**Background**
Owners of large gardens, guest houses and small parks want a lawn kept short without laying boundary wire. We make garden machines and need a lidar-guided robotic lawn mower for them. It works alone, returns to its dock and lives outdoors from spring to autumn.

**Goals**
- Mow 2,500 m² in a 12-hour day, and run three hours on a charge.
- Set its own cutting height, from 35 to 75 mm.
- Climb wet slopes of 20°.
- Pass a hump that rises 12 mm into the cutter without being lifted off its wheels.
- Meet an obstacle at 0.2 m/s, its approach speed, without a hard blow, wherever it is touched.
- Stop when it is lifted or when a bystander presses a button on top.
- Report its position if stolen.
- Let a dealer change the battery without opening the electronics.

**Constraints**
- 10,000 a year.
- At most 800 mm long, 560 mm wide and 380 mm high, and at most 26 kg.
- Rain, sun and hosing down: IPX5.
- Safety to IEC 60335-2-107, with blades at rest within two seconds and an enclosure that reaches at least 3 mm below them.
- It must use our existing dock. This gives 21 V and 6 A through two contacts 60 mm apart and 120 mm above the ground, which meet the mower's tail. A charge may take four hours.
- This is a premium product: reliability comes before cost, but tooling must pay back at this volume.
- We have moulding, pressing, casting, machining and finishing in house or with regular suppliers, an electronics assembler, and catalogue sources for drives, batteries, sensors and fasteners.

**Design reasoning**

**What the lawn asks for**

1. **Cutting width and speed.** A 12-hour day holds two runs of three hours with a charge between them, so each run must cover 1,250 m². If a fifth is lost to overlap, that is 1,560 m² in 10,800 s, or 0.145 m²/s. A 280 mm cutting circle at 0.62 m/s gives 0.173 m²/s.

2. **Drive torque.** At the 26 kg limit, a 20° slope pulls with 87 N, and I allow 24 N for rolling in grass. Two wheels of 118 mm radius then need 111 × 0.118 / 2 = 6.5 N m each. I buy 50 W planetary gearmotors rated at 7 N m and 50 rpm, with a 12 N m peak.

3. **Energy.** I budget a mean of 105 W. Three hours take 315 Wh, which is exactly an 18 V, 17.5 Ah pack.

**Which wheels lead**

4. **Large driven wheels in front, two casters behind.** The wheels steer by their difference in speed. With rear drive, the 90 mm casters would lead. To climb a 20 mm edge, a wheel of 45 mm radius needs a push of 1.5 times its load, and one of 118 mm radius only 0.67 times. The price is grip: climbing nose-first takes weight off the driven wheels. Battery and gearmotors therefore sit far forward, and each tyre has four rows of 28 studs.

**A cutter that moves while the chassis stays**

5. **Lift the cutter, not the mower.** Raising the chassis would mean lifting up to 255 N, and would carry the charging contacts away from the dock's 120 mm. The cutter weighs about 25 N (estimate). A stepper motor with a Tr8 × 2 screw gives 120 N and moves it from 30 to 85 mm.

6. **Guidance and float.** The carrier slides on two 10 mm rods and rests on the lifter, so a hump can push it up 16 mm. It is lifted 84 mm away from the rods. Plain bushes 55 mm long would jam once friction reached 55 / (2 × 84) = 0.33, which dirt can bring about, so I use sealed ball bushes of that length.

7. **Blades and guard.** Five blades swing on pivots at 115 mm radius and give way to stones. A 150 W motor turns the disc directly at 3,000 rpm. The guard reaches 8 mm below the blades. It is closed at the sides, with a comb in front and behind whose slots are 10.0 to 10.6 mm wide: grass enters, a 12 mm finger doesn't.

**Wheel loads kept out of the gearbox**

8. **A separate axle in its own housing.** A wheel on the gearmotor's 12 mm shaft would hang 59 mm out. The whole weight on one wheel would bend that shaft at 255 × 59 / 170 mm³ = 89 MPa before any shock, and load the gearbox's bearings. Instead a 20 mm stainless axle runs in two 6804 bearings, 12 mm apart at their centres. The outer one then takes 255 × 41.5 / 12 = 880 N, and a side pull of 87 N at the ground can add 87 × 118 / 12 = 860 N. The sum stays under its static rating of about 2.3 kN. The motor's shaft fits the axle's bore with only 0.02 mm of play, so some load may still reach the gearbox; its life is to be tested.

9. **Torque path.** A 4 × 4 × 20 key joins motor and axle. At 12 N m it carries 2,000 N on 24 mm², or 83 MPa. Two flats drive a sintered steel insert in the plastic hub. The axle's seat is 0.6 mm shorter than the insert, so the nut clamps steel on steel.

**Touch, lift and stop**

10. **Bumper on three sprung struts.** The bar travels 12 mm. Its springs rise together from 21 to 73.5 N and take (21 + 73.5) / 2 × 0.012 = 0.57 J. At 0.2 m/s the mower carries 0.46 J. Magnets in the outer struts switch Hall sensors.

11. **Lift and stop.** Each caster stem drops 6 mm when the tail is lifted, and its magnet leaves a sensor inside the sealed tub. The stop button also works by a magnet through a closed wall. Either way the relay opens, and a resistor brakes the motors.

**Water out, heat out**

12. **A sealed box under a loose skin.** Tub and lid are closed by one cord seal, and the shell only sheds rain and sun. Sealing the shell itself would mean long joints round its windows and wheel arches. The 3.5 mm sponge cords lie in grooves 2.4 mm deep, squeezed by about a third.

13. **Heat.** Lidar and computer give off 6.5 + 8 = 14.5 W. A cast plate takes it to the finned lidar surround in the open air, through gap filler 0.3 mm thick. The antennas lie under the plastic keypad panel, clear of this metal. The tracker is stuck to the tub's floor, where the sun doesn't heat its cell, with only leads and plastic above it.

14. **Leads.** The charging lead runs along one side of the tub. The blade motor's leads hang in a loop for the cutter's travel. The lidar and charging leads enter through grommets, and the camera's through a sealed socket.

**Making, at 10,000 a year**

- Tub, lid, hatch, wheel hubs, guard, disc and lifter: moulded PA6-GF30 for stiffness, with draft, and with rounded main corners where loaded.
- Shell, chin, skirt, bumper halves, wheel covers and stop button: moulded ASA, for sunlight.
- Axle housings, carrier, lift frame, lidar plate and surround: die-cast A380; holes and seats that need accuracy are machined afterwards.
- Struts, caster stems and charging contacts: headed from wire, since they are round with collars.
- Caster forks and blades: stamped. Axles: turned. Hub inserts and disc hub: sintered.
- Tyres: moulded onto their hubs.
- Bought: motors, battery, lidar, camera, computer, tracker, bearings, shaft seals, retaining clips and screws.

**Assembly and service**

1. Fit sockets, sensor boards, tracker and bellows to the tub.
2. Build the cutter lift aside, lower it in, and screw it down.
3. Insert both wheel drives from outside, then the main board and skirt.
4. Build the lid aside with lidar, computer, keypad and shell; plug its leads while it is held above the tub, then screw it on from below.
5. Add chin, casters, bumper, guard, disc and wheels.
6. Push the battery up into its floating socket and close the hatch.

The battery comes out after six screws, and each blade after one, both from below.

**Check against the brief**

- 2,500 m² a day: not shown yet. Two runs give about 3,000 m² after overlap, which leaves a sixth of the time for turns and trips to the dock; to be tested.
- Three hours: 315 Wh / 105 W = 3.0 h, with no reserve for an ageing pack, so the draw must fall or the pack grow, as far as a four-hour charge allows; to be tested.
- Cutting height: met, 30 to 85 mm for 35 to 75. The belly is only 55 mm above the ground, so at higher settings it brushes the grass before the blades arrive. That stays open: if grass is left uncut in a test, battery and belly must sit higher.
- 20° slope: torque met; 23.1 kg take (78 + 24) × 0.118 / 2 = 6.0 N m of the rated 7. Grip on wet grass is to be tested, once the load left on the driven wheels is worked out.
- 12 mm hump: the 16 mm float covers it, and at the highest cut 0.5 mm remains above the carrier. But the comb's feet slope over their lowest 6 mm only, so a steep hump may push against the comb; to be tested. If it does, the slope must reach up 12 mm.
- Soft contact at 0.2 m/s: in the middle of the bar the springs can take the mower's 0.46 J, but the motors' spin and thrust add to it, so their share must be worked out and this tested. Missed elsewhere. At the bar's ends one spring moves 12 mm and the next 6 mm, which takes about 0.26 J, and the tail has no bumper. A square hit at full speed carries 4.4 J and also reaches the stops. Before release, the outer springs and their travel must be worked out again until either end takes the 0.46 J and what the motors add to it, and the tail needs a sprung bar of its own, with sensors, round both rear corners. That bar costs tooling and length, and must leave the charging contacts within the dock's reach.
- Stop on lifting: the casters don't sense a lifted nose; tilt and wheel current must show it. To be tested. If they can't tell it from a slope, the front needs its own lift sensor.
- Stop button: met by calculation when pressed in the middle, about 9 N at full travel; the sensor's field rises from 6 to 13 mT, and it switches at 8. A press at one end tilts the button; that is to be tested.
- Blades at rest in two seconds: to be tested.
- Blade enclosure: met, 8 mm below the blades for 3. The rest of IEC 60335-2-107 is to be tested.
- Theft report: met by calculation; reception to be tested. The computer's satellite and mobile receivers stop when the mower is switched off, so a tracker with its own 1,000 mAh cell reports then, once a day and when it is moved. I allow it 0.05 mA asleep, and two minutes at 100 mA for a report. That is 1.2 + 3.3 = 4.5 mAh a day, so four fifths of its charge last about 175 days in standby. The main board recharges it while the mower is on or docked.
- Battery change: met, through its own hatch.
- Size: met, 725 × 508 × 336 mm of 800 × 560 × 380.
- Mass: met, 23.1 kg of 26.
- IPX5: to be tested.
- Sun: the sealed box's temperature, with motors running, is to be worked out and tested.
- Dock: the contacts are 60 mm apart and 120 mm up, as asked. They lie about 5 mm ahead of the shell's rear edge, so the dock's reach under it is to be tested; if it falls short, they must stand further out. A charge takes 17.5 Ah / 6 A = 2.9 h, but the electronics can draw 1.3 A of that. Then 17.5 / 4.7 = 3.7 h leaves only 0.3 h of the four for the taper at the end, so computer and lidar must sleep meanwhile; to be tested.
- Working alone and finding the dock: to be tested.
- Cost and tooling payback: not costed; tools and pieces must be priced before release.

The model doesn't have the changes needed before release yet: it still has the old outer springs and their travel, lacks the tail's sprung bar with its sensors, and has no energy in reserve for an ageing pack.

design.py (build123d, millimetres) builds the pieces and their assembly, and ends with product, the parts list, where each made piece names the folder of its shop programs. Its other words: bodies: what moves as one, the first standing still; joins: how the copies of a body hold; joints: a tree, each at 0 in the pose drawn; holds_by: the pair that keeps a setting, or hand, or load; lifted: off the floor for this move; stops: copies that meet at the end of a range; couples: gears, screws, belts and cables; rolls: how it runs on the floor; springs: their two ends; cables: drawn only; order: each copy with the way it comes from, and how far; show: about six seconds of the product at work; along: threaded on before the wire is fixed; yearly: how many are made in a year; spec: the ratings, loads, sizes and flows of such a product; turn: leaves its place by turning; drives: what moves each axis; tools: tool points with their payload; unit: two parts of one bought reducer or screw. Part 1 of 4:

FILE: design.py
"""Lidar-guided robotic lawn mower: two driven front wheels, two casters, one floating disc with five blades."""

import functools
import math

from build123d import *

# The origin lies on the floor under the drive axle; the nose points to -x, the left side is -y.

# ---- Screws in plastic: (thread, pilot hole, clearance hole, boss)
SMALL, CASE, HEAVY = (2.9, 2.3, 3.4, 6.5), (3.9, 3.1, 4.4, 8), (4.8, 3.8, 5.4, 9.6)
DRAFT, GRIP, SLIP = 0.7, 0.06, 0.15  # least draft, on bosses, ribs and cores; interference in a bored plastic seat; play in a moulded one
SHUT_OFF = 3  # lean of the edges at which a mould's halves shut on each other
SEAL_CORD, SEAL_GROOVE, SEAL_DEPTH = 3.5, 4, 2.4  # closed-cell EPDM cord, squeezed by a third
GROMMET_HOLE, GROMMET_BORE, WASHER_T = 18, 5.5, 1  # a finished lead's plugs pass its grommet's hole, and its sheath fills the bore; bonded seals under screws that pass a wall
INSERT_M4, INSERT_M5 = (5.6, 8.1), (6.4, 9.5)  # hole and length of the heat-set inserts

# ---- Shell
SHELL_WALL, SHOULDER_BLEND, WINDOW_GAP, FOOT_Z = 3.8, 8, 0.6, 100
# Roof, by x: height of the spine; y and z of the hood crease; y and z of the valley; height at ROOF_EDGE.
ROOF_EDGE = 270
ROOF_ROWS = [
    (-220, 184, 134, 184, 162, 181, 168), (-184, 215, 125, 215, 155, 212, 198), (-145, 241, 116, 247, 150, 237, 226),
    (-112, 263, 108, 269, 146, 255, 244), (-75, 284, 100, 287, 144, 269, 261), (-38, 298, 93, 300, 144, 279, 276),
    (0, 307, 92, 307, 146, 286, 286), (42, 311, 98, 309, 150, 290, 287), (92, 312, 107, 305, 156, 289, 279),
    (160, 306, 118, 298, 162, 283, 256), (244, 300, 130, 290, 168, 278, 242), (320, 297, 134, 291, 170, 284, 258),
    (380, 293, 134, 289, 170, 285, 268), (450, 279, 134, 277, 170, 274, 261)]
# Flank, from the middle of the nose round to the middle of the tail: crease (x, y), shoulder and hip (x, y, z), foot (x, y).
FLANK_ROWS = [
    (-166, 0, -188, 0, 210, -217, 0, 155, -221, 0), (-166, 58, -187, 60, 211, -216, 62, 155, -220, 63),
    (-165, 99, -185, 106, 213, -214, 112, 155, -218, 114), (-161, 114, -180, 128, 217, -208, 136, 157, -212, 139),
    (-149, 117, -168, 145, 222, -192, 153, 163, -195, 157), (-126, 111, -142, 173, 235, -162, 180, 181, -165, 184),
    (-100, 105, -114, 197, 248, -131, 204, 198, -134, 208), (-72, 99, -84, 219, 262, -97, 226, 212, -100, 230),
    (-40, 93, -49, 235, 275, -57, 244, 222, -59, 248), (-3, 92, -5, 241, 285, -6, 255, 226, -6, 259),
    (40, 98, 40, 232, 288, 48, 254, 220, 49, 258), (84, 106, 84, 217, 286, 100, 246, 205, 102, 251),
    (133, 114, 133, 203, 280, 147, 229, 196, 155, 240), (194, 123, 194, 195, 272, 206, 218, 198, 215, 232),
    (266, 132, 266, 191, 270, 282, 213, 208, 292, 228), (325, 134, 334, 186, 279, 362, 208, 219, 376, 225),
    (364, 128, 384, 171, 282, 423, 193, 225, 440, 209), (386, 104, 412, 137, 283, 452, 153, 227, 468, 162),
    (394, 56, 421, 70, 283, 460, 78, 228, 474, 80), (396, 0, 423, 0, 285, 462, 0, 228, 476, 0)]
# Lower edge (x, z): along the chin, then over the wheel arch to the tail.
BROW = [(-260, 170), (-232, 170), (-206, 173), (-186, 182), (-157, 199), (-129, 216), (-96, 233), (-62, 247), (-31, 258), (-9, 263), (13, 265)]
ARCH = [(14, 249), (53, 241), (87, 220), (110, 192), (135, 158), (158, 130), (185, 118), (216, 117), (276, 122), (345, 133), (424, 143), (540, 147)]
# The sill flares along the lower edge behind the wheel, and a crease runs on from the vents toward the shoulder: from x, to x, and how far they stand out.
SILL, SILL_H, FLANK_CREASE, FLANK_CREASE_AT = (120, 410, 3), 16, (10, 150, 2.4), 0.8

# ---- Chin: the band under the nose. Rows: x, height of its lower edge, inward lean.
CHIN_WALL, CHIN_FLOOR_Z, CHIN_FLOOR_X, CHIN_GAP = 3, 135, -174, 0.4
CHIN_ROWS = [(-260, 135, 0.42), (-178, 135, 0.42), (-145, 168, 0.36), (-119, 191, 0.3), (-90, 214, 0.22), (-58, 234, 0.12), (-19, 247, 0.04), (11.5, 249, 0.03)]
VENT_X, VENT_PITCH, VENTS = -9, 5, 4
CHIN_TABS, TAB_WAYS = [(-78, 203, 231), (-36, 227, 251)], [(25, 18.6), (10, 12)]  # x, y and top of the screw tabs; their angle and reach to the wall
CAMERA_X, CAMERA_Z, LENS_D, CAMERA_EARS = -186, 154, 14, 21
CAMERA_SEAT, CAMERA_PORT, SOCKET_THREAD = 147, (42, 162), 10  # the M8 socket for the camera's lead stands in the tub's nose
CAMERA_PLUG, LIDAR_PLUG = (8, 10, 20.5, 24), (12, 15, 27, 31)  # angled M8 and M12 plugs: thread, ring, height and arm

# ---- Skirt
SKIRT_WALL, SKIRT_LIP, SKIRT_NOSE_X = 3.5, 12, 158
SKIRT = [(SKIRT_NOSE_X, 226), (215, 220), (292, 216), (382, 211), (436, 196), (460, 151), (464, 70)]
SKIRT_HEM = [(140, 104), (166, 80), (180, 72), (420, 98), (500, 101)]  # lower edge (x, z)
NOTCH_X, NOTCH_PITCH, NOTCHES, NOTCH_W, NOTCH_H = 202, 24, 9, 12, 9
SKIRT_OPENING, CASTER_OPENING_D, SKIRT_FILLET = [(100, 152), (377, 152), (420, 100)], 68, 1  # at the floor's top
SKIRT_SCREWS, DRIVER_HOLE = [(190, 157), (300, 157), (427, 62)], 9
CONTACT_Y, CONTACT_Z, CONTACT_D, CONTACT_L, CONTACT_NECK = 30, 120, 11, 18, (5.2, 3)  # charging contacts; width and length of the square neck

# ---- Tub and lid
TUB_WALL, TUB_R, RIM_Z, FLANGE_W, FLANGE_T = 4, 22, 185, 13, 4.4
TUB_FILLET, FLANGE_FILLET, SEAT_FILLET, HATCH_GAP = 2, 1.5, 1, 1  # inside corners of tub and lid; the chin's towers stand close to the tub's flange
TUB = [(-172, 122), (-140, 158), (-108, 170), (400, 170), (440, 128)]
BELLY_Z, STEP_Z, FLOOR_Z = 55, 70, 140  # behind the battery the belly steps up, so that the grass rises before the blades
TUB_SIDE = [(-185, 128), (-161, BELLY_Z), (-14, BELLY_Z), (1, STEP_Z), (43.5, STEP_Z), (45, FLOOR_Z), (470, FLOOR_Z), (470, 230), (-185, 230)]
TUB_FACET = [(-141, 155, BELLY_Z), (-104, 169, 130), (-52, 167.5, BELLY_Z)]  # under the front corners
LID_SCREWS = [(-156, 152.8), (-70, 178.5), (70, 178.5), (180, 178.5), (290, 178.5), (385, 178.5), (448.5, 110), (448.5, 48)]
NOSE_SCREW = (-180.5, 62)  # through chin, tub and lid
BAY, HATCH_Z, BAY_ROOF_Z = [(-123, 74), (-41, 74)], 62.5, 166.5  # battery bay; its hatch and screws are sunk into the belly
HATCH_T, HATCH_LAP, HATCH_SCREW_LAP = 4, 18, 11.5
BATTERY_SIZE = (77, 143, 98)  # 5 x 7 cells of 18 x 65
SOCKET, SOCKET_SIZE, SOCKET_FLOAT = (-84, 61), (20, 8, 7.5), 0.4  # the pack plugs into it as it is pushed home
PAD_SIZE, PAD_R = (60, 90, 4), 4  # foam, squeezed by the battery
LID_WALL, LOW_DECK_Z, DECK_Z, DECK_X = 4, 260, 276, 84
LID_SIDE = [(-200, 183), (-78, LOW_DECK_Z), (DECK_X - 3, LOW_DECK_Z), (DECK_X, DECK_Z), (390, DECK_Z), (460, 222), (460, 150), (-200, 150)]
LID_FRONT = [(150, 190), (222, 190), (DECK_Z + 10, 104)]  # (z, y)
SHELL_SCREWS = [(-118, 88, 244), (-25, 114, LOW_DECK_Z), (140, 100, DECK_Z), (330, 92, DECK_Z)]
PLATE, PLATE_T, PLATE_LAP = [(-72, 92), (76, 92)], 3, 15  # lidar plate and heat spreader
PLATE_SCREWS = [(-58, 87), (2, 87), (62, 87)]
COMPUTER_SIZE, COMPUTER_HOLES, COMPUTER_Z = (80, 110), (68, 98), 250

# ---- Lidar, keypad, stop button, rain sensor: outlines (x, y) where they meet the shell
LIDAR_X, LIDAR_Z, LIDAR_W, LIDAR_H, DOME_D, LIDAR_HOLES = -5, 276.4, 65, 60, 45, (48, 36)
SURROUND = [(-83, 14), (-47, 69), (50, 66), (70, 14)]
SURROUND_TOP, SURROUND_Z, SURROUND_WALL = [(-35, 10), (-24, 31), (20, 32), (29, 10)], 318, 4
FIN_PITCH, FIN_GROOVES, GROOVE_W, GROOVE_DEPTH, GROOVE_DRAFT = 8.5, 15, 3.4, 2.6, 3
LAND_GAP = 0.3  # the surround seats on the plate's towers alone; thermal gap filler bridges this gap to the plate's lands
SURROUND_FOOT_Z, TOWER_Z, SURROUND_SCREWS = 270, 284, [(-44, 38), (16, 48)]
SURROUND_PILOT_D, SURROUND_PILOT_Z, LIDAR_PORT = 3.3, 298, (48, 47.5)
PANEL, PANEL_WALL, PANEL_BEVEL = [(92, 12), (119, 67), (279, 66), (304, 11)], 2.8, 9
PANEL_Z, PANEL_TILT = 314, 3.2  # its top at the front tip, and its fall to the rear
KEY_FIELD, FOIL_T = [(229, 12), (251, 52), (271, 52), (291, 9)], 0.8
KEYS, KEY_D, LAMPS = [(261, 31), (261, -31), (247, 0), (278, 0)], 11, [(260, 18), (260, -18), (268, 0)]
PANEL_SCREWS = [(130, 50), (268, 54)]
STOP, STOP_Z, STOP_BEVEL, STOP_WALL, STOP_TRAVEL = [(321, 33), (343, 46), (368, 33)], 304, 5, 2.4, 4
STOP_MAGNET_X, STOP_SPRING_Y, SPIGOT_D, STOP_FLANGE_Z = 351, 27, 10.2, 288
RAIN_X, RAIN, RAIN_PIN_Y = -111, [(-120, 18), (-102, 18)], 4
RAIN_SEAT_Z, RAIN_FOOT_Z, RAIN_PARTING_Z, RAIN_GASKET_T, RAIN_SCREW_Y, RAIN_PIN_D = 246, 248, 251, 3, 13, 2.5

# ---- Bumper: rows of y, front x, rear x
BUMPER_Z, BUMPER_WALL, BUMPER_H, WEB_H, BUMPER_TRAVEL = 102, 2.5, 15, 11, 12
BUMPER_ROWS = [(146, -254, -213), (192, -239, -198), (253.5, -192, -155)]
WEB = [(-228, 150), (-214, 190), (-172, 249), (-149, 249), (-189, 184), (-202, 138)]
TICKS, LUG = [0, 52, 104, 152, 194], (16, 20, 16.5)  # a lug stands over each strut
TIP_PLATE, TIP_CRESTS = (-190, -150, 5), {1: (-170, -155, 23), -1: (-187, -151, BUMPER_H)}  # from x, to x and thickness; the upper and lower edge, with their height
STRUT_Y, STRUT_D, STRUT_TIP_X, STRUT_END_X, WEB_X = 105, 8, -233, -140, -202
BUMPER_SCREWS = [(-231, 52), (-228, 150), (-193, 224)]
BUMPER_GATE_Y, GATE_RELIEF = 26, (14, 0.8)  # width and depth of the notch in the lower half's rear wall that clears the upper half's gate
MOUNT_X, MOUNT_T, MOUNT_W, MOUNT_H, GUIDE_D, GUIDE_END_X, SPRING_SEAT_X = -183, 2.5, 242, 32, 15, -155, -176
MOUNT_SCREWS = [(52, 8), (52, -8)]  # y, and z from the struts
MOUNT_FILLET = 0.8  # the tub's bosses stand close to the mount's rim
STRUT_WASHER = (8.4, 15, 1.6)  # ISO 7092; the spring presses it on the lip of the boot
GUIDE_BORE, BOOT_R, BOOT_CUFF_R, BOOT_LIP_R, BOOT_LIP, BOOT_WALL = STRUT_D + 0.2, (8, 11.5), 7.35, 3.7, 1.2, 1  # cuff and lip are stretched by 8 % over collar and strut

# ---- Drive wheels; stations are distances from the middle plane
AXLE_Z, TYRE_Y, TYRE_W, TYRE_R, RIM_R = 118, 187, 56, 109, 96
STUDS, STUD_ROWS, STUD_BASE, STUD_TOP = 28, [8, 21.5, 35, 48.5], (15, 11.5), (4.5, 4.5)
RING_R, RING_W, RING_Y, VANES = 104.5, 3, 245.6, 8
RING_GLUE, RING_RELIEF = 0.1, (1.8, 0.6)  # glue line under the ring; width and depth of the channel that clears the ring's gates
COVER_CREST, COVER_NOTCHES, COVER_NOTCH_D = (90, 253.8), 4, 3.2
HUB_Y, HUB_L, HUB_RIBS, HUB_BOSS_R, HUB_WEB_T, HUB_FILLET, LIP_FILLET = 207, 14, 12, 19, 3, 1.2, 1
HUB_INSERT, HUB_FLUTES, HUB_SEAT_L = (24, 32, 2.5), 12, 13.4  # end and band diameter, length of an end; the seat is shorter than the insert, so the nut clamps it
MOTOR_Y, GEAR_D, GEARMOTOR_L, MOTOR_PILOT, MOTOR_PCD, MOTOR_SHAFT = 156, 60, 128, 28, 49, 12
SEAT_Y, SEAT_W, SEAT_PITCH, SEAT_BORE, HOUSING_FLANGE = 182, 84, 66, 64, 4
AXLE_Y, AXLE_D, AXLE_END_Y, AXLE_FLATS, AXLE_SEAT_D, COLLAR_D = 159, 20, 237.5, 14, 18, 23
WHEEL_WASHER = (10.5, 25, 4)  # DIN 7349: thick, as it spans the insert's bore
SHAFT_KEY, SHAFT_KEY_Y, KEYSEAT, KEYWAY, KEYWAY_L = (4, 20), 169.5, 3.5, 7.8, 21  # DIN 6885 A; floors of keyseat and keyway from the axis
AXLE_BORE_L, END_THREAD_L, SPACER_BORE = 23.5, 10, 28
BEARING_Y, WHEEL_BEARING, SPACER_L, CLIP_GROOVE, WHEEL_SEAL, SEAL_Y = 170, (20, 32, 7), 5, 33.7, (20, 35, 7), 197  # 6804, DIN 472, DIN 3760

# ---- Casters
CASTER_X, CASTER_Y, TRAIL, CASTER_R, CASTER_W, CASTER_RIM_R, CASTER_DROP = 395, 115, 25, 45, 30, 39, 6
FORK_T, FORK_GAP, FORK_Z, STEM_D, STEM_TOP_Z, CASTER_HOUSING_Z, CASTER_PITCH = 3, 38, 105, 10, 153.5, 109, 34
CASTER_BEARING, CASTER_SPACER, FORK_HOLE = (8, 22, 7), 8, 8.4  # 608
STEM_NECK, STEM_THREAD_L, NECK_PLAY = (8, 2.8), 16, 0.2  # the square neck keeps the stem from turning in the fork while its nut is tightened

# ---- Cutter; heights on moving pieces count from the blades
CUTTER_X, CUT_HEIGHT, CUT_RANGE, FLOAT = 200, 50, (30, 85), 16
BLADES, PIVOT_R, BLADE_SIZE, BLADE_HOLES, BLADE_HOLE_D, BLADE_BEVEL = 5, 115, (35, 18, 0.8), 14.4, 5.3, 20
DISC_R, DISC_Z, DISC_T, DISC_HUB_Z, DISC_HUB_D, DISC_PCD = 123, 1.2, 3.2, 15, 50, 36
DISC_HUB_T, DISC_BOSS_D, HUB_PLAY = (7.5, 11), 20, 0.04  # heights of flange and boss
CUP_Z, CUP_R, CUP_WALL, CARRIER_Z, SPINDLE_PCD, SINK_D = 36, 36, 3.5, 163, 42, 9.4
GUARD_R, GUARD_BORE_R, GUARD_T, GUARD_BRIM_Z, GUARD_FOOT_Z, GUARD_RIBS = 151, 143, 3.2, 17, -8, 8  # IEC 60335-2-107: the enclosure reaches 3 under the blades at least
COMB_PITCH, COMB_T, COMB_TEETH = 14, 3.4, 20  # the slots let grass in, and keep a 12 mm finger out
SPINDLE_D, STUB_D, STUB_FLAT = 10, 8, 1
# The rods and the guide pin are pressed into the frame, and their lower ends slip into the tub
ROD_Y, ROD_D, ROD_Z, ROD_L, ROD_BOSS_Z, ROD_PRESS, PIN_Z, PIN_L = 88, 10, 126.5, 145, 271, 0.03, 136.5, 100
SEAT_SLOT, PIN_SEAT_W = 11.2, 10.4  # the left rod locates the frame; the seats of the right rod and the pin are slots that point at it
BALL_BUSH, SLEEVE_D, SLEEVE_Z, WELL_D, WELL_Z = (19, 55), 25, 116, 22, 136  # LM10LUU; at the lowest cut it dips into a well in the floor
BUSH_D, LIFTER_SLEEVE, PIN_BOSS_L = 12, (117, 145), 6  # the bushes are sold oversize for a seat of 12 H7, and are drawn as pressed in
DRUM_R, DRUM_Z, DRUM_BORE, CLAMP_R, CLAMP_SCREWS, BELLOWS_R, FOLDS = 68, 168, 57.5, 65.5, 6, (43, 55), 4
FOOT_X, LIFT_X, LIFTER_Z, GUIDE_PIN_Y, HOME_Y = 84, 121, 136, 22, -24  # x from the spindle
FRAME, FRAME_Z, FRAME_TOP_Z, SHELF_Z, SHELF_X = [(-78, 45), (-25, 111), (25, 111), (150, 45)], 155, 267.5, 237, 99
FRAME_WALL, FRAME_SCREWS = 3, [(-60, 80), (95, 85)]
LIFT_MOTOR, LIFT_PITCH, LEAD, LEAD_SCREW = (42.3, 34), 31, 2, (8, 90)  # NEMA 17 with Tr8 x 2

# ---- Boards
BOARD_T = 1.6
MAIN_X, MAIN_Z, MAIN_SIZE, MAIN_HOLES = -8, 182, (240, 150), [(-108, 0), (-108, 66), (-41, 66), (62, 66), (112, 44)]
HALL_SIZE, HALL_FRONT, HALL_PITCH = (28, 38), 7, 30
KEYPAD_X, KEYPAD_Z, KEYPAD_SIZE, KEYPAD_HOLES = 200, 296, (50, 60), (42, 52)  # it hangs under the panel, face down
# The Hall boards switch at 8 mT; their magnets give 4 to 19 mT at the casters and 6 to 13 at the stop button.
# The bumper boards have 15 mT at rest and let go after 2 mm of travel, where the strut's magnet passes over them and its field turns round.
BUMPER_HALL_X, BUMPER_HALL_Z, CASTER_HALL_Z, HOME_HALL_Z, STOP_HALL_Z = -139, 92.5, 158, 150, 266

# ---- Springs: outside, wire, active coils, free length
# The bumper's three take 0.57 J and end at 73 N. In the middle of the bar that covers the mower's own 0.46 J at 0.2 m/s, at which it nears what lidar or camera have seen, but the motors add to it.
# At the bar's ends they take only about 0.26 J, which is too little.
BUMPER_SPRING, STOP_SPRING = (11, 1, 6, 28), (12.4, 0.8, 6, 33)

# ---- Sockets, on their boards
MAIN_PLUGS = {
    "battery": (-72, 67), "thermistor": (-54, 69), "charger": (-94, 67), "left motor": (16, -68), "left halls": (-8, -69), "right motor": (16, 68), "right halls": (-22, 69),
    "blade motor": (113, 0), "blade halls": (114, 24), "lift motor": (46, 69), "lift home": (46, -69), "left bumper": (-90, -69), "right bumper": (-114, 20),
    "left caster": (90, -69), "right caster": (90, 69), "stop": (114, -24), "computer": (-62, -69), "keypad": (-114, -20), "rain": (-114, -42), "tracker": (108, -69)}
KEYPAD_PLUGS = {"main": (-17, 0), "foil": (17, 0)}
COMPUTER_PLUGS = {"main": (-28, -30), "camera": (-28, 30), "lidar": (24, 0), "aerials": (28, -32)}
ANTENNAS, BREATHER = [(150, -22), (150, 22)], (368, -70)
TRACKER, TRACKER_SIZE = (80, -128), (44, 56, 12)  # on the tub's floor, clear of the lidar plate's metal


# ---- Shaping tools

def lean(depth, degrees=1.0):
    return abs(depth) * math.tan(math.radians(degrees))


def mirrored(half):
    """Places (x, y, ...) on the left and then on the right side; as an outline, it runs counter-clockwise."""
    return [(p[0], -p[1], *p[2:]) for p in half] + [tuple(p) for p in half[::-1] if p[1]]


def oblong(length, width, x=0):
    return mirrored([(x - length / 2, width / 2), (x + length / 2, width / 2)])


def inward(points, inset):
    """A counter-clockwise outline, moved inward."""
    moved = []
    for before, here, after in zip(points[-1:] + points[:-1], points, points[1:] + points[:1]):
        a, b = [Vector(p[1] - q[1], q[0] - p[0]).normalized() for p, q in ((before, here), (here, after))]
        moved.append(tuple(Vector(here[0], here[1]) + (a + b) * (inset / (1 + a.dot(b))))[:2])
    return moved


def outline(points, radius, inset=0.0):
    with BuildSketch() as shape:
        Polygon(*inward(points, inset), align=None)
        if radius:
            fillet(shape.vertices(), max(radius - inset, 0.6))
    return shape.sketch


def prism(points, radius, z0, z1, inset=0.0, draft=1.0):
    """An outline at z0 that leans inward toward z1 by its draft."""
    with BuildPart() as body:
        if draft:
            loft([Pos(Z=z) * outline(points, radius, inset + lean(z - z0, draft)) for z in (z0, z1)], ruled=True)
        else:
            extrude(Pos(Z=z0) * outline(points, radius, inset), z1 - z0, dir=(0, 0, 1))
    return body.part


def across(plane, points, radius=0.0, inset=0.0):
    """A profile, drawn right through the mower."""
    with BuildPart() as body:
        extrude(plane * outline(points, radius, inset), 600, both=True)
    return body.part


def peg(d, z0, z1, draft=0.0, at=(0, 0)):
    """A boss or hole of diameter d at z0 that narrows toward z1; a negative draft widens it."""
    plane = Plane((at[0], at[1], z0), x_dir=(1, 0, 0), z_dir=(0, 0, z1 - z0))
    if draft:
        return Solid.make_cone(d / 2, d / 2 - lean(z1 - z0, draft), abs(z1 - z0), plane)
    return Solid.make_cylinder(d / 2, abs(z1 - z0), plane)


def boss(screw, at, tip, root):
    return peg(screw[3], tip, root, -DRAFT, at)


def pilot(screw, at, mouth, floor):
    return peg(screw[1], mouth, floor, 0.55, at)


def passage(screw, at, z0, z1):
    return peg(screw[2], z0, z1, at=at)


def rib(a, b, tip, root, thickness=1.8, draft=DRAFT):
    """A straight rib from a to b, with its thickness at the tip."""
    side = Vector(a[1] - b[1], b[0] - a[0]).normalized() * (thickness / 2)
    corners = [Vector(*a[:2]) - side, Vector(*b[:2]) - side, Vector(*b[:2]) + side, Vector(*a[:2]) + side]
    return prism([tuple(p)[:2] for p in corners], 0, tip, root, draft=-draft)


def polar(radius, count, start=0.0, x=0.0):
    turns = [math.radians(start + 360 * k / count) for k in range(count)]
    return [(x + radius * math.cos(t), radius * math.sin(t)) for t in turns]


def slot(length, width, z0, z1, at, toward):
    """A drafted slot that points toward another place."""
    with BuildPart() as body:
        with BuildSketch(Plane.XY.offset(z0)), Locations(at):
            SlotOverall(length, width, rotation=math.degrees(math.atan2(toward[1] - at[1], toward[0] - at[0])))
        extrude(amount=z1 - z0, taper=-DRAFT)
    return body.part


def corner(sketch, at):
    return sketch.vertices().sort_by_distance((*at, 0))[0]


def revolved(profile):
    """A profile of (radius, z), turned about Z; a third number rounds that corner."""
    with BuildPart() as body:
        with BuildSketch(Plane.XZ) as cut:
            with BuildLine():
                Polyline(*[p[:2] for p in profile], close=True)
            make_face()
            for *at, radius in (p for p in profile if p[2:]):
                fillet(corner(cut, at), radius)
        revolve(axis=Axis.Z)
    return body.part


def level(edges, z):
    """The edges that lie at one height."""
    return ShapeList(e for e in edges if all(abs((e @ t).Z - z) < 0.001 for t in (0, 0.3, 1)))


def flange_root(shape, z):
    """The edges at which a wall rises from the flange round it, whose face lies at that height."""
    flange = shape.faces().filter_by(Plane.XY).filter_by(lambda face: abs(face.center().Z - z) < 0.001).sort_by(SortBy.AREA)[-1]
    return flange.inner_wires().edges()


def eased(solid, z, radius):
    """A solid whose edges at one height are rounded."""
    return solid.fillet(radius, level(solid.edges(), z))


def band(points, radius, z0, z1, inset, width):
    """A ring of even width whose middle lies inset from an outline."""
    with BuildPart() as ring:
        add(prism(points, radius, z0, z1, inset - width / 2, 0))
        add(prism(points, radius, z0, z1, inset + width / 2, 0), mode=Mode.SUBTRACT)
    return ring.part


def cord(points, radius, inset):
    """A cord seal along an outline, with its middle on z = 0."""
    path = outline(points, radius, inset).wire()
    with BuildPart() as seal:
        with BuildSketch(Plane(path @ 0, x_dir=(0, 0, 1), z_dir=path % 0)):
            Circle(SEAL_CORD / 2)
        sweep(path=path)
    return seal.part


def curve(rows, t):
    """The other columns of a table at t in its first column, on a smooth curve through the rows."""
    k = max(0, min(len(rows) - 2, sum(row[0] <= t for row in rows) - 1))
    span = rows[k + 1][0] - rows[k][0]
    u = (t - rows[k][0]) / span

    def slope(i, column):
        before, after = rows[max(i - 1, 0)], rows[min(i + 1, len(rows) - 1)]
        return span * (after[column] - before[column]) / (after[0] - before[0])

    return [(1 - u) ** 2 * ((1 + 2 * u) * rows[k][c] + u * slope(k, c)) + u * u * ((3 - 2 * u) * rows[k + 1][c] + (u - 1) * slope(k + 1, c))
            for c in range(1, len(rows[0]))]


# ---- Skin

def roof(x, y, inset=0.0):
    """Height of the shell's top, or of the surface that lies inset under it."""
    if inset:
        return roof(x, y) - inset * math.hypot(1, (roof(x + 6, y) - roof(x - 6, y)) / 12, (roof(x, y + 6) - roof(x, y - 6)) / 12)
    spine, crease_y, crease_z, valley_y, valley_z, edge_z = curve(ROOF_ROWS, x)
    beyond = (abs(y) - crease_y + math.hypot(abs(y) - crease_y, 3)) / 2
    hood = spine + (crease_z - spine) * ((abs(y) - beyond) / crease_y) ** 2
    fender = (edge_z - valley_z) / (ROOF_EDGE - valley_y)
    scoop = crease_z - valley_z + fender * (valley_y - crease_y)
    return hood + fender * beyond - scoop * math.tanh(1.3 * beyond / (valley_y - crease_y)) / math.tanh(1.3)


@functools.cache
def flank():
    """Close stations round the right half: run, crease, shoulder, hip, foot and the outward direction."""
    flipped = lambda row: tuple(-v if k in (1, 3, 6, 9) else v for k, v in enumerate(row))
    rows, run = [flipped(FLANK_ROWS[1]), *FLANK_ROWS, flipped(FLANK_ROWS[-2])], [0.0]
    for a, b in zip(rows, rows[1:]):
        run.append(run[-1] + math.dist(a[5:7], b[5:7]))
    table, stations = [(t, *row) for t, row in zip(run, rows)], []
    for t in [a + (b - a) * k / 3 for a, b in zip(run[1:-2], run[2:-1]) for k in range(3)] + [run[-2]]:
        row, before, after = curve(table, t), curve(table, t - 1), curve(table, t + 1)
        out = Vector(before[6] - after[6], after[5] - before[5]).normalized()
        stations.append((t - run[1], Vector(*row[:2]), Vector(*row[2:5]), Vector(*row[5:8]), Vector(*row[8:], FOOT_Z), out))
    return stations


def girdle(half):
    """The curve through one point of each station, and its mirror image; they meet square to the middle plane."""
    run = [station[0] for station in flank()]
    ys = [0, *(p.Y for p in half[1:-1]), 0]
    slopes = ys[1] / run[1], ys[-2] / (run[-2] - run[-1])
    return [Edge.make_spline([Vector(p.X, s * y, p.Z) for p, y in zip(half, ys)], [Vector(0, s * slope, 0) for slope in slopes], parameters=run, scale=False) for s in (1, -1)]


def swell(x, start, end, height):
    """It rises smoothly from nothing at both ends."""
    return height * math.sin(math.pi * min(max((x - start) / (end - start), 0), 1)) ** 2


@functools.cache
def skin(inset=0.0):
    """The shell's body, lofted in bands: sill, lower flank, upper flank under and over its crease, shoulder, fender, hood crease and hood."""
    on_roof = lambda p: Vector(p.X, p.Y, roof(p.X, p.Y, inset))
    lidar, ribs = Vector(LIDAR_X, 0), []
    for _, crease, shoulder, hip, foot, out in flank():
        shoulder, hip, foot = (p - out * (1.08 * inset) for p in (shoulder, hip, foot - Vector(0, 0, inset)))
        for _ in range(6):
            shoulder = hip + (shoulder - hip) * ((on_roof(shoulder).Z - hip.Z) / (shoulder.Z - hip.Z))
        plan = Vector(shoulder.X, shoulder.Y)
        way, blend = (crease - plan).normalized(), min(SHOULDER_BLEND - 0.6 * inset, 0.4 * (crease - plan).length)
        low, high = shoulder + (hip - shoulder).normalized() * blend, on_roof(plan + way * blend)
        outer, inner = crease - way * 4, crease + way * 4
        mix = lambda a, b, steps: [a + (b - a) * (k / steps) for k in range(steps + 1)]
        hood = [on_roof(p) for p in mix(inner, lidar + (inner - lidar) * 0.03, 9)]
        hood[-1] = Vector(hood[-1].X, hood[-1].Y, on_roof(lidar).Z)
        sill_z = curve(ARCH[6:], max(foot.X, ARCH[7][0]))[0] + SILL_H
        sill, brow = foot + (hip - foot) * ((sill_z - foot.Z) / (hip.Z - foot.Z)), hip + (low - hip) * FLANK_CREASE_AT + out * swell(hip.X, *FLANK_CREASE)
        foot += out * (swell(foot.X, *SILL) * (sill_z - foot.Z) / SILL_H)
        ribs.append([[foot, sill], [sill, hip], [hip, brow], [brow, low], [low * (1 - u) ** 2 + shoulder * (2 * u * (1 - u)) + high * u ** 2 for u in (0, 0.25, 0.5, 0.75, 1)],
                     [on_roof(p) for p in mix(high, outer, 6)], [on_roof(p) for p in (outer, crease, inner)], hood])
    bands = [[girdle(half) for half in zip(*points)] for points in zip(*ribs)]
    faces = [face for edges in bands for side in zip(*edges) for face in Shell.make_loft([Wire([edge]) for edge in side], ruled=len(side) == 2).faces()]
    return Solid(Shell([Face(Wire(bands[0][0])), *faces, Face(Wire(bands[-1][-1]))])).fix()


def above(*edges):
    """All that lies above an edge that is given, in side view, as smooth stretches of (x, z)."""
    with BuildPart() as space:
        with BuildSketch(Plane.XZ):
            with BuildLine():
                for stretch in edges:
                    Spline(stretch) if len(stretch) > 2 else Line(stretch)
                Polyline(edges[-1][-1], (edges[-1][-1][0], 400), (edges[0][0][0], 400), edges[0][0])
            make_face()
        extrude(amount=330, both=True)
    return space.part


def over_rim():
    """All above the shell's lower edge; some bosses hang below it."""
    with BuildPart() as space:
        add(above(BROW, [BROW[-1], ARCH[0]], ARCH))
        add([peg(CASE[3] + 3, z - 1, z + 20, -3, (x, y)) for x, y, z in mirrored(CHIN_TABS + SHELL_SCREWS[1:2])])
    return space.part


def shell_windows():
    return [prism(mirrored(half), radius, 250, 330, -WINDOW_GAP, 0) for half, radius in ((SURROUND, 2), (PANEL, 1.5), (STOP, 3), (RAIN, 7))]


def shell_posts():
    """Where the shell's screw bosses end: on the lid and on the chin's tabs."""
    return mirrored(SHELL_SCREWS) + mirrored(CHIN_TABS)


def shell_room():
    """The hollow of the shell, round its bosses, ribs and the stop button's rests."""
    with BuildPart() as room:
        add(skin(SHELL_WALL))
        add([boss(CASE, p, p[2], 325) for p in shell_posts()], mode=Mode.SUBTRACT)
        add([rib((x, -26), (x, 26), STOP_FLANGE_Z, 325, 2) for x in (STOP[0][0] - 2.5, STOP[2][0] + 2.5)], mode=Mode.SUBTRACT)
        add([rib((x, -y), (x, y), z, 325, 2) for x, y, z in ((-150, 112, 226), (-92, 100, 262), (405, 118, 272))], mode=Mode.SUBTRACT)
        add([pilot(CASE, p, p[2] - 1, min(roof(*p[:2], SHELL_WALL) - 1, p[2] + 30)) for p in shell_posts()])
    return room.part


def make_shell():
    with BuildPart() as shell:
        add(skin())
        add(shell_room(), mode=Mode.SUBTRACT)
        add(over_rim(), mode=Mode.INTERSECT)
        add(shell_windows(), mode=Mode.SUBTRACT)
    return shell.part


def chin_body(inset=0.0):
    """The chin starts at the shell's lower edge and leans inward from there."""
    rings = [[], []]
    for _, _, shoulder, hip, _, out in flank():
        if hip.X < 40:
            edge = hip
            for _ in range(6):
                edge = hip + (shoulder - hip) * ((curve(BROW, min(edge.X, BROW[-1][0]))[0] - hip.Z) / (shoulder.Z - hip.Z))
            slant = curve(CHIN_ROWS, min(edge.X, CHIN_ROWS[-1][0]))[1]
            for ring, z in zip(rings, (130 - inset, 270 + inset)):
                ring.append(Vector(edge.X, edge.Y, z) + out * (slant * (z - edge.Z) - inset * math.hypot(1, slant)))
    run, wires = [station[0] for station in flank()[:len(rings[0])]], []
    for ring in rings:
        points = [Vector(p.X, -p.Y, p.Z) for p in ring[:0:-1]] + ring
        edge, ends = Edge.make_spline(points, parameters=[-t for t in run[:0:-1]] + run), [points[round(k * (len(points) - 1) / 6)] for k in range(7)]
        wires.append(Wire([*(edge.trim(a, b) for a, b in zip(ends, ends[1:])), Edge.make_line(points[-1], points[0])]))
    return Solid.make_loft(wires, ruled=True)


def over_chin(gap=0.0):
    return above([(x, z - gap) for x, z in BROW], [(BROW[-1][0], BROW[-1][1] - gap), (60, BROW[-1][1])])


def over_hem():
    hem = [row[:2] for row in CHIN_ROWS]
    return above(hem[:2], hem[1:], [hem[-1], (hem[-1][0] + lean(280 - hem[-1][1], SHUT_OFF), 280)])


def chin_tabs(drop, radius, beyond):
    """Tabs that reach in square from the wall to their screws."""
    tabs = []
    for (x, y, z), (angle, reach) in zip(CHIN_TABS, TAB_WAYS):
        tab = prism([(-radius, -radius), (radius, -radius), (radius, reach + beyond), (-radius, reach + beyond)], radius - 3, z - drop, 190, draft=-1)
        tabs += [Location((x, y, 0), (0, 0, angle)) * tab, Location((x, -y, 0), (0, 0, 180 - angle)) * tab]
    return tabs


def chin_wells(inset=0.0):
    """The hollows under the nose screws and under the tabs."""
    wells = [peg(8.4 - 2 * inset, RIM_Z - FLANGE_T - 3 - inset, 120, -DRAFT, p) for p in mirrored([NOSE_SCREW])]
    return wells + chin_tabs(3 + inset, 4.4 - inset, -inset)


def chin_hollows():
    """Screw wells from below, and the vent grooves over the wheels."""
    wells = chin_wells() + [passage(CASE, p, p[2] - 4, p[2] + 1) for p in mirrored(CHIN_TABS + [(*NOSE_SCREW, RIM_Z - FLANGE_T)])]
    with BuildPart() as vents:
        with Locations([(VENT_X + k * VENT_PITCH, 0, 255) for k in range(VENTS)]):
            Box(2, 600, 40)
        add(chin_body(0.8), mode=Mode.SUBTRACT)
    return wells + list(vents.solids())


def chin_room():
    """Floor, screw towers, tabs and camera posts inside the chin."""
    with BuildPart() as room:
        add(chin_body(CHIN_WALL))
        add(prism(oblong(80, 400, CHIN_FLOOR_X - 40), 0, CHIN_FLOOR_Z + CHIN_WALL, 110, draft=0), mode=Mode.SUBTRACT)
        fillet([e for e in level(room.edges(), CHIN_FLOOR_Z + CHIN_WALL) if e.center().X < CHIN_FLOOR_X - 1], CHIN_WALL / 2)
        add([peg(13, RIM_Z - FLANGE_T, 110, -DRAFT, p) for p in mirrored([NOSE_SCREW])], mode=Mode.SUBTRACT)
        add(chin_tabs(0, 6.6, 20), mode=Mode.SUBTRACT)
        add([boss(SMALL, p, CAMERA_SEAT, 110) for p in camera_posts()], mode=Mode.SUBTRACT)
        add([pilot(SMALL, p, CAMERA_SEAT + 1, CHIN_FLOOR_Z + 2.5) for p in camera_posts()])
    return room.part


def camera_posts():
    return mirrored([(CAMERA_X + 6, CAMERA_EARS)])


def lens_port():
    return Plane.YZ * peg(LENS_D + 0.4, -240, CAMERA_X, at=(0, CAMERA_Z))


def make_chin():
    with BuildPart() as chin:
        add(chin_body())
        add(chin_room(), mode=Mode.SUBTRACT)
        add(over_hem(), mode=Mode.INTERSECT)
        add(over_chin(CHIN_GAP), mode=Mode.SUBTRACT)
        add([*chin_hollows(), lens_port()], mode=Mode.SUBTRACT)
    return chin.part


def skirt_body(inset=0.0, z0=60, z1=FLOOR_Z + SKIRT_LIP):
    with BuildPart() as body:
        add(prism(mirrored(SKIRT), 0, z0, z1, inset - lean(120 - z0) * math.copysign(1, 120 - z0)))
        upright = [e for e in body.edges() if e.bounding_box().size.Z > 1]
        fillet([e for e in upright if e.center().X > SKIRT_NOSE_X + 20], 70 - inset)
        fillet([e for e in body.edges() if e.bounding_box().size.Z > 1 and e.center().X < SKIRT_NOSE_X + 20], 12 - inset)
    return body.part


def over_skirt_hem():
    """The skirt's lower edge, with its notches."""
    (x0, z0), (x1, z1) = SKIRT_HEM[2:4]
    hem = lambda x: z0 + (z1 - z0) * (x - x0) / (x1 - x0)
    teeth = [(x + dx, hem(x + dx) + up) for x in (NOTCH_X + k * NOTCH_PITCH for k in range(NOTCHES))
             for dx, up in ((-NOTCH_W / 2 - 0.5, 0), (-NOTCH_W / 2, NOTCH_H), (NOTCH_W / 2, NOTCH_H), (NOTCH_W / 2 + 0.5, 0))]
    return across(Plane.XZ, [(100, 104), *SKIRT_HEM[:3], *teeth, *SKIRT_HEM[3:], (560, 101), (560, 300), (100, 300)])


def skirt_opening():
    """Room for the cutter and the casters."""
    narrower = lean(FLOOR_Z - 50, SHUT_OFF)
    with BuildPart() as opening:
        add(prism(mirrored(SKIRT_OPENING), 0, 50, 170, narrower, -SHUT_OFF))
        add([peg(CASTER_OPENING_D - 2 * narrower, 50, 170, -SHUT_OFF, p) for p in mirrored([(CASTER_X, CASTER_Y)])])
    return opening.part


def contact_places():
    """The charging contacts stand square to the skirt's rear wall."""
    return [Location((SKIRT[-1][0], y, CONTACT_Z), (0, 89, 0)) for y in (-CONTACT_Y, CONTACT_Y)]


def contact_ports():
    return [Plane.YZ * prism(square(CONTACT_NECK[0] + NECK_PLAY, y, CONTACT_Z), 0.5, SKIRT[-1][0] - 6, 560, draft=0) for y in (-CONTACT_Y, CONTACT_Y)]


def make_skirt():
    with BuildPart() as skirt:
        add(skirt_body())
        add(eased(skirt_body(SKIRT_WALL, 55, FLOOR_Z - SKIRT_WALL), FLOOR_Z - SKIRT_WALL, SKIRT_FILLET), mode=Mode.SUBTRACT)
        add(eased(prism(mirrored([(100, 230), *SKIRT[1:]]), 70, FLOOR_Z, FLOOR_Z + 20, SKIRT_WALL + 0.3, -1), FLOOR_Z, SKIRT_FILLET), mode=Mode.SUBTRACT)
        add(over_skirt_hem(), mode=Mode.INTERSECT)
        add([skirt_opening(), *contact_ports()], mode=Mode.SUBTRACT)
        add([passage(CASE, p, FLOOR_Z - 5, FLOOR_Z + 1) for p in mirrored(SKIRT_SCREWS)], mode=Mode.SUBTRACT)
        add([peg(DRIVER_HOLE, FLOOR_Z - 5, FLOOR_Z + 1, -1, p) for p in mirrored(LID_SCREWS) if p[0] > SKIRT_NOSE_X], mode=Mode.SUBTRACT)  # a driver reaches the lid's screws
    return skirt.part


def crown(half, radius, foot_z, top, inset=0.0, lift=0.5):
    """A fitting that rises through the shell: a drafted foot up to the shell's surface, then facets up to the top ring."""
    rim = [(*p, roof(*q) + lift - inset / 2) for p, q in zip(inward(mirrored(half), inset), mirrored(half))]
    foot = [(*p, foot_z - bool(inset)) for p in inward(mirrored(half), inset - radius)]
    return Solid.make_loft([Wire.make_polygon(ring) for ring in (foot, rim, top)], ruled=True)


def surround_body(inset=0.0, lift=0.5):
    return crown(SURROUND, 0.5, SURROUND_FOOT_Z, [(*p, SURROUND_Z - inset) for p in inward(mirrored(SURROUND_TOP), inset / 4)], inset, lift)


def dome_port():
    return peg(DOME_D + 4.8, SURROUND_Z - 8, SURROUND_Z + 1, -1, (LIDAR_X, 0))


def fin_groove(y):
    """A drafted groove whose mouth keeps its width over the facets of the mound."""
    ridge = [v for v in section(surround_body(), Plane.XZ.offset(-y), mode=Mode.PRIVATE).vertices().sort_by(Axis.X) if v.Z > SURROUND_FOOT_Z + 1]
    reach = 2 * GROOVE_DEPTH
    flanks = mirrored([(z, GROOVE_W / 2 + math.copysign(lean(z, GROOVE_DRAFT), z)) for z in (-reach, reach)])
    return Solid.make_loft([Wire.make_polygon([(v.X, y + side, v.Z + z) for z, side in flanks]) for v in ridge], ruled=True)


def surround_casting():
    """The heat sink of lidar and computer: its foot is bedded in gap filler on the lands of the lidar plate, and its fins are in the open air."""
    groove_floor = crown(SURROUND, 1.9, LOW_DECK_Z, [(*p, SURROUND_Z - GROOVE_DEPTH) for p in mirrored(SURROUND_TOP)], lift=0.9, inset=-0.2)
    with BuildPart() as grooves:
        add([fin_groove(FIN_PITCH * (k - (FIN_GROOVES - 1) / 2)) for k in range(FIN_GROOVES)])
        add([groove_floor, peg(DOME_D + 13, SURROUND_Z + 1, SURROUND_FOOT_Z, -GROOVE_DRAFT, (LIDAR_X, 0))], mode=Mode.SUBTRACT)
    with BuildPart() as room:
        add(surround_body(SURROUND_WALL))
        add([peg(CASE[3], TOWER_Z, 330, -2, p) for p in mirrored(SURROUND_SCREWS)], mode=Mode.SUBTRACT)
    with BuildPart() as surround:
        add(surround_body())
        add([room.part, grooves.part], mode=Mode.SUBTRACT)
        add(dome_port(), mode=Mode.SUBTRACT)
    return surround.part


def make_lidar_surround():
    with BuildPart() as surround:
        add(surround_casting())
        add([peg(SURROUND_PILOT_D, TOWER_Z, SURROUND_PILOT_Z, at=p) for p in mirrored(SURROUND_SCREWS)], mode=Mode.SUBTRACT)
    return surround.part


def panel_top(x):
    return PANEL_Z - lean(x - PANEL[0][0], PANEL_TILT)


def panel_plane():
    return Plane((KEY_FIELD[0][0], 0, panel_top(KEY_FIELD[0][0]))).rotated((0, PANEL_TILT, 0))


def panel_body(inset=0.0):
    top = [(x, y, panel_top(x) - inset) for x, y in inward(mirrored(PANEL), PANEL_BEVEL + inset / 4)]
    return crown(PANEL, 0.7, DECK_Z, top, inset)


def key_field():
    return [(x - KEY_FIELD[0][0], y) for x, y in mirrored(KEY_FIELD)]


def make_keypad_panel():
    with BuildPart() as room:
        add(panel_body(PANEL_WALL))
        ends = [e for face in room.faces().sort_by(SortBy.AREA)[-2:] for e in face.edges()]
        fillet([e for e in room.edges() if e not in ends], PANEL_WALL / 2)
        add([boss(CASE, p, DECK_Z - 2, 330) for p in mirrored(PANEL_SCREWS)] + [boss(SMALL, p, KEYPAD_Z, 330) for p in keypad_screws()], mode=Mode.SUBTRACT)
        add([rib((x, -70), (x, 70), panel_top(x) - 9, 330, 1.4) for x in (160, 200)], mode=Mode.SUBTRACT)
    with BuildPart() as panel:
        add(panel_body())
        add(room.part, mode=Mode.SUBTRACT)
        add([pilot(CASE, p, DECK_Z, panel_top(p[0]) - 4) for p in mirrored(PANEL_SCREWS)], mode=Mode.SUBTRACT)
        add([pilot(SMALL, p, KEYPAD_Z, panel_top(p[0]) - 2) for p in keypad_screws()], mode=Mode.SUBTRACT)
        add(panel_plane() * prism(key_field(), 2, -FOIL_T, 1, -0.3, -5), mode=Mode.SUBTRACT)
        add(prism(oblong(3, 14, KEY_FIELD[0][0] + 6), 1, 290, 320, draft=0), mode=Mode.SUBTRACT)  # slot for the key foil's tail
    return panel.part


def stop_body(inset=0.0):
    low = STOP_FLANGE_Z - STOP_WALL
    levels = ((low - bool(inset), inset - 0.2), (STOP_Z - STOP_BEVEL - inset / 2, inset + 0.2), (STOP_Z - inset, 4.5 + inset / 2))
    with BuildPart() as body:
        loft([Pos(Z=z) * outline(mirrored(STOP), 6.5, step) for z, step in levels], ruled=True)
    return body.part


def stop_seats():
    return mirrored([(STOP_MAGNET_X, STOP_SPRING_Y)])


def make_stop_button():
    """It floats on two springs in the shell's window, and rocks about its flange when it is pressed at one end. The magnet's holder is its lower stop."""
    low, under, holder = DECK_Z + STOP_TRAVEL, STOP_Z - STOP_WALL, (STOP_MAGNET_X, 0)
    with BuildPart() as room:  # ribs and spring spigots
        add(stop_body(STOP_WALL))
        fillet(level(room.edges(), under) + level(room.edges(), STOP_Z - STOP_BEVEL - STOP_WALL / 2), STOP_WALL / 2)
        add([rib((STOP[0][0], 0), (STOP[2][0], 0), under - 8, STOP_Z, 1.3), rib((STOP_MAGNET_X, -19), (STOP_MAGNET_X, 19), under - 8, STOP_Z, 1.3)], mode=Mode.SUBTRACT)
        add([peg(SPIGOT_D, under - 5, STOP_Z, -DRAFT, p) for p in stop_seats()], mode=Mode.SUBTRACT)
        add([peg(SPIGOT_D - 3, under - 6, under, DRAFT, p) for p in stop_seats()])
    with BuildPart() as button:
        add(stop_body())
        add(prism(mirrored(STOP), 3, STOP_FLANGE_Z - STOP_WALL, STOP_FLANGE_Z, -4))  # flange under the shell
        fillet(flange_root(button, STOP_FLANGE_Z), STOP_WALL / 2)
        add(room.part, mode=Mode.SUBTRACT)
        add(peg(11.4, low, STOP_Z - 1, -DRAFT, holder))
        add([peg(8 + SLIP, low, low + 3.5, at=holder), peg(7, low, under, DRAFT, holder)], mode=Mode.SUBTRACT)
    return button.part


def rain_plane(lift=0.0):
    """The sensor's face lies parallel to the hood."""
    slope = math.degrees(math.atan2(roof(RAIN_X + 9, 0) - roof(RAIN_X - 9, 0), 18))
    return Plane((RAIN_X, 0, roof(RAIN_X, 0) + 1.5 + lift)).rotated((0, -slope, 0))


def rain_body(inset=0.0):
    """Its outside is widest at the parting line, which lies between gasket and shell."""
    spans = [(RAIN_FOOT_Z - 1, 280)] if inset else [(RAIN_PARTING_Z, 280), (RAIN_PARTING_Z, RAIN_FOOT_Z)]
    with BuildPart() as body:
        add([prism(mirrored(RAIN), 7, z0, z1, inset - 0.35, 1.2) for z0, z1 in spans])
        split(bisect_by=rain_plane(-inset), keep=Keep.BOTTOM)
    return body.part


def rain_housing():
    pins, screws, top = mirrored([(RAIN_X, RAIN_PIN_Y)]), mirrored([(RAIN_X, RAIN_SCREW_Y)]), roof(RAIN_X, 0)
    with BuildPart() as room:
        add(rain_body(2.6))
        add([boss(SMALL, p, RAIN_SEAT_Z - 2, 280) for p in screws] + [peg(6, RAIN_SEAT_Z + 8, 280, -DRAFT, p) for p in pins], mode=Mode.SUBTRACT)
    with BuildPart() as sensor:
        add(rain_body())
        with BuildSketch(rain_plane(-0.5)):
            SlotOverall(22, 11, rotation=90)
        extrude(amount=1.8, taper=40)
        add(room.part, mode=Mode.SUBTRACT)
        add([pilot(SMALL, p, RAIN_FOOT_Z, top - 2.5) for p in screws], mode=Mode.SUBTRACT)
    return sensor.part


def make_rain_sensor():
    with BuildPart() as sensor:
        add(rain_housing())
        add([peg(RAIN_PIN_D + 0.1, RAIN_SEAT_Z, 280, at=p) for p in mirrored([(RAIN_X, RAIN_PIN_Y)])], mode=Mode.SUBTRACT)
    return sensor.part


def rain_gasket_plan():
    """Outline and window, each with its corner radius."""
    return (inward(mirrored([(x - RAIN_X, y) for x, y in RAIN]), -1.6), 8), (oblong(7, 2 * RAIN_SCREW_Y + 7), 3)


def make_rain_gasket():
    with BuildPart() as gasket:
        for (corners, radius), mode in zip(rain_gasket_plan(), (Mode.ADD, Mode.SUBTRACT)):
            extrude(outline(corners, radius), RAIN_GASKET_T, mode=mode)
    return gasket.part

def bumper_body(side, inset=0.0):
    """One half of the bar, on the upper (1) or lower (-1) side of z = 0: a round rail in front, a flat web behind."""
    levels = []
    for z, front, rear, tip in ((0, 0, 0, 0), (4.5, 1.2, 0.4, 0.8), (9, 4.5, 1.6, 2.5), (12.5, 9.5, 4, 5), (BUMPER_H, 17, 9, 9)):
        rows = [(y - tip * (y == BUMPER_ROWS[-1][0]), a + front, b - rear) for y, a, b in BUMPER_ROWS]
        half = [(a, y) for y, a, _ in rows] + [(b, y) for y, _, b in rows[::-1]]
        height = z * (1 - inset / BUMPER_H) if z else -bool(inset) * 0.5
        with BuildSketch(Plane.XY.offset(side * height)) as plan:
            Polygon(*inward(mirrored(half), inset * (1 - 0.5 * z / BUMPER_H)), align=None)
            fillet([v for v in plan.vertices() if abs(v.Y) < 200], 50)
            tips = plan.vertices().filter_by(lambda v: abs(v.Y) > 232).sort_by(Axis.X)
            fillet(tips[2:], 4 - 0.6 * inset)
            fillet(tips[:2], 7 - 0.3 * z - 0.6 * inset)
        levels.append(plan.sketch)
    with BuildPart() as web:
        add(prism(mirrored(WEB), 6, -side * bool(inset), side * (WEB_H - inset), inset))
        chamfer(web.faces().sort_by(Axis.Z)[-(side > 0)].edges(), 2.5 - inset / 2)
    with BuildPart() as half:
        loft(levels)
        add(web.part)
        if side > 0:
            add([Pos(Y=y) * prism(oblong(*LUG[:2], WEB_X - LUG[0] / 2), 4, WEB_H - 4, LUG[2] - inset, inset + 0.3, 12) for y in (-STRUT_Y, 0, STRUT_Y)])
    return half.part


def tip_plates(side):
    """The plates that close the bar's ends; the upper ones sweep up toward the tail."""
    (front, rear, thickness), (crest_front, crest_rear, height), end = TIP_PLATE, TIP_CRESTS[side], BUMPER_ROWS[-1][0]
    with BuildPart() as plate:
        for x0, x1, z, width, y in ((front, rear, 0, thickness, end + 0.2), (crest_front, crest_rear, side * height, BUMPER_WALL, end - 0.4)):
            with BuildSketch(Plane.XY.offset(z)), Locations(((x0 + x1) / 2, y - width / 2)):
                RectangleRounded(x1 - x0, width, 1)
        loft()
    return [plate.part, plate.part.mirror(Plane.XZ)]


def strut_cradles():
    """Slots that widen toward the tips of the struts, so that the bar rocks when one end of it is hit."""
    with BuildPart() as cradle:
        for x, play in ((STRUT_TIP_X - 1, 3.2), (WEB_X + 1, 0.6)):
            with BuildSketch(Plane.YZ.offset(x)):
                SlotOverall(STRUT_D + play, STRUT_D + 0.1)
        loft()
    return [Pos(Y=y) * cradle.part for y in (-STRUT_Y, 0, STRUT_Y)]


def gate_relief():
    return Pos(Y=BUMPER_GATE_Y) * prism(oblong(4 * BUMPER_WALL, GATE_RELIEF[0], WEB_X), 0, -GATE_RELIEF[1], 1, draft=-SHUT_OFF)


def bumper_half(side):
    """A hollow half with the cradles that hold the struts."""
    with BuildPart() as room:
        add(bumper_body(side, BUMPER_WALL))
        for y in (-STRUT_Y, 0, STRUT_Y):
            add([rib((x, y - 11), (x, y + 11), -side * 2, side * 20, 2) for x in (WEB_X - BUMPER_WALL - 4.5, STRUT_TIP_X + 4)], mode=Mode.SUBTRACT)
        add([peg(8 if side > 0 else 13, -side * 2, side * 20, -DRAFT, p) for p in mirrored(BUMPER_SCREWS)], mode=Mode.SUBTRACT)
    with BuildPart() as ticks:
        with Locations([(-245, y, side * 9) for y in {*TICKS, *(-y for y in TICKS)}]):
            Box(30, 2, 14)
        add(bumper_body(side, 0.9), mode=Mode.SUBTRACT)
    with BuildPart() as half:
        add([bumper_body(side), *tip_plates(side)])
        add(room.part, mode=Mode.SUBTRACT)
        add(strut_cradles(), mode=Mode.SUBTRACT)
        if side > 0:
            add([ticks.part, *(pilot(CASE, p, 0, BUMPER_H - BUMPER_WALL - 0.5) for p in mirrored(BUMPER_SCREWS))], mode=Mode.SUBTRACT)
        else:
            add([hole for p in mirrored(BUMPER_SCREWS) for hole in (passage(CASE, p, 0, -4), peg(8.4, -BUMPER_WALL, -20, -1, p))], mode=Mode.SUBTRACT)
            add(gate_relief(), mode=Mode.SUBTRACT)
    return half.part


def make_bumper_top():
    return bumper_half(1)


def make_bumper_bottom():
    return bumper_half(-1)



def sides():
    """Frames on the drive axle whose z points outward: left, right."""
    return [Location((0, 0, AXLE_Z), (90, 0, 0)), Location((0, 0, AXLE_Z), (-90, 0, 0))]


def square(pitch, x=0, y=0):
    return [(x + a * pitch / 2, y + b * pitch / 2) for a, b in ((-1, -1), (1, -1), (1, 1), (-1, 1))]


def hatch_screws():
    (x0, y), (x1, _) = BAY
    return mirrored([(x0 - HATCH_SCREW_LAP, 0), (x0 - HATCH_SCREW_LAP, y), (x1 + HATCH_SCREW_LAP, y), (x1 + HATCH_SCREW_LAP, 0)])


def main_board_screws():
    return [(MAIN_X + x, y) for x, y in mirrored(MAIN_HOLES)]


def hall_places():
    """Sensor boards: left and right bumper, left and right caster, lift home, stop button."""
    return [*(Location((BUMPER_HALL_X, y, BUMPER_HALL_Z)) for y in (-STRUT_Y, STRUT_Y)),
            *(Location((CASTER_X, y, CASTER_HALL_Z), (0, 0, 180)) for y in (-CASTER_Y, CASTER_Y)),
            Location((CUTTER_X + LIFT_X, HOME_Y, HOME_HALL_Z), (0, 0, -90)),
            Location((STOP_MAGNET_X, 0, STOP_HALL_Z + BOARD_T), (180, 0, 0))]


def hall_screws(places):
    return [tuple((place * Pos(0, y)).position) for place in places for y in (-HALL_PITCH / 2, HALL_PITCH / 2)]


def caster_screws():
    return [p for y in (-CASTER_Y, CASTER_Y) for p in square(CASTER_PITCH, CASTER_X, y)]


def frame_screws():
    return [(CUTTER_X + x, y) for x, y in mirrored(FRAME_SCREWS)]


def mount_screws():
    return [(s * y, BUMPER_Z + z) for y, z in MOUNT_SCREWS for s in (-1, 1)]


def charge_port():
    return (408, 0)


def tub_side(inset=0.0):
    """The tub in side view, with its inside corners rounded."""
    corners = inward(TUB_SIDE, inset)
    with BuildPart() as body:
        with BuildSketch(Plane.XZ) as view:
            Polygon(*corners, align=None)
            if inset:
                fillet([corner(view, p) for p in corners[1:3]], TUB_FILLET)
            fillet(corner(view, corners[3]), TUB_FILLET + inset)
            fillet(corner(view, corners[4]), TUB_WALL - inset / 4)
            fillet(corner(view, corners[5]), TUB_FILLET + inset)
        extrude(amount=600, both=True)
    return body.part


def domed(points, radius, z0, z1, inset, edge):
    """A drafted prism whose far end has a rounded edge."""
    return eased(prism(points, radius, z0, z1, inset), z1, edge)


def tub_wells(inset=0.0):
    """The hatch's recess; then the battery bay, the cutter's drum, the casters' wells and the main board's pedestals."""
    drum_z, well_z = DRUM_Z - TUB_WALL + inset, STEM_TOP_Z + 1 + 0.7 * inset
    drum = peg(2 * (DRUM_R + inset), FLOOR_Z - 2, drum_z, 1, (CUTTER_X, 0))
    return [[domed(mirrored(BAY), 0.1, BELLY_Z - 2, HATCH_Z + 0.85 * inset, -HATCH_LAP - HATCH_GAP - 0.8 * inset, HATCH_GAP - 0.2 + inset / 2)],
            [domed(mirrored(BAY), 4, HATCH_Z - 2, BAY_ROOF_Z + inset, -inset, TUB_FILLET + 0.6 * inset), drum if inset else eased(drum, drum_z, TUB_FILLET),
             *(eased(peg(19.5 + 1.7 * inset, FLOOR_Z - 2, well_z, 1, p), well_z, TUB_FILLET) for p in mirrored([(CASTER_X, CASTER_Y)])),
             *(peg(7 + 1.6 * inset, FLOOR_Z - 2, BAY_ROOF_Z + inset, 1, p) for p in main_board_screws() if p[0] > 0)]]


@functools.cache
def tub_body(inset=0.0):
    """Deep in front for battery and gearmotors, shallow over the cutter; the battery bay, cutter drum, caster wells and the boards' pedestals are let in from below."""
    first, top, last = (Vector(p) for p in TUB_FACET)
    facet = Plane(first, z_dir=(top - first).cross(last - first)).offset(-inset)
    with BuildPart() as body:
        add(prism(mirrored(TUB), TUB_R, RIM_Z + bool(inset), BELLY_Z - 5, inset))
        add(tub_side(inset), mode=Mode.INTERSECT)
        for s in (-1, 1):
            split(bisect_by=Plane(*[(v.X, s * v.Y, v.Z) for v in (facet.origin, facet.x_dir, facet.z_dir)]), keep=Keep.BOTTOM)
        low = [e for e in body.edges() if e.bounding_box().max.Z < BELLY_Z + inset + 0.1]
        behind = [e for e in body.edges() if e.bounding_box().max.Z < FLOOR_Z + inset + 0.1 and e.center().X > TUB_SIDE[2][0] and (abs(e.center().Y) > 135 or e.center().X > TUB[-2][0])]
        fillet([e for e in low if abs(e.center().Y) > 135] + (behind if inset else []), TUB_FILLET if inset else TUB_FILLET + TUB_WALL)
        for wells in tub_wells(inset):
            add(wells, mode=Mode.SUBTRACT)
            if inset:
                fillet(body.edges(Select.NEW), TUB_FILLET)
        add([Pos(BUMPER_HALL_X, y) * domed(oblong(11, HALL_SIZE[1]), 3, BELLY_Z - 2, BUMPER_HALL_Z - 13 + 0.8 * inset, -0.8 * inset, TUB_FILLET) for y in (-STRUT_Y, STRUT_Y)], mode=Mode.SUBTRACT)
    return body.part
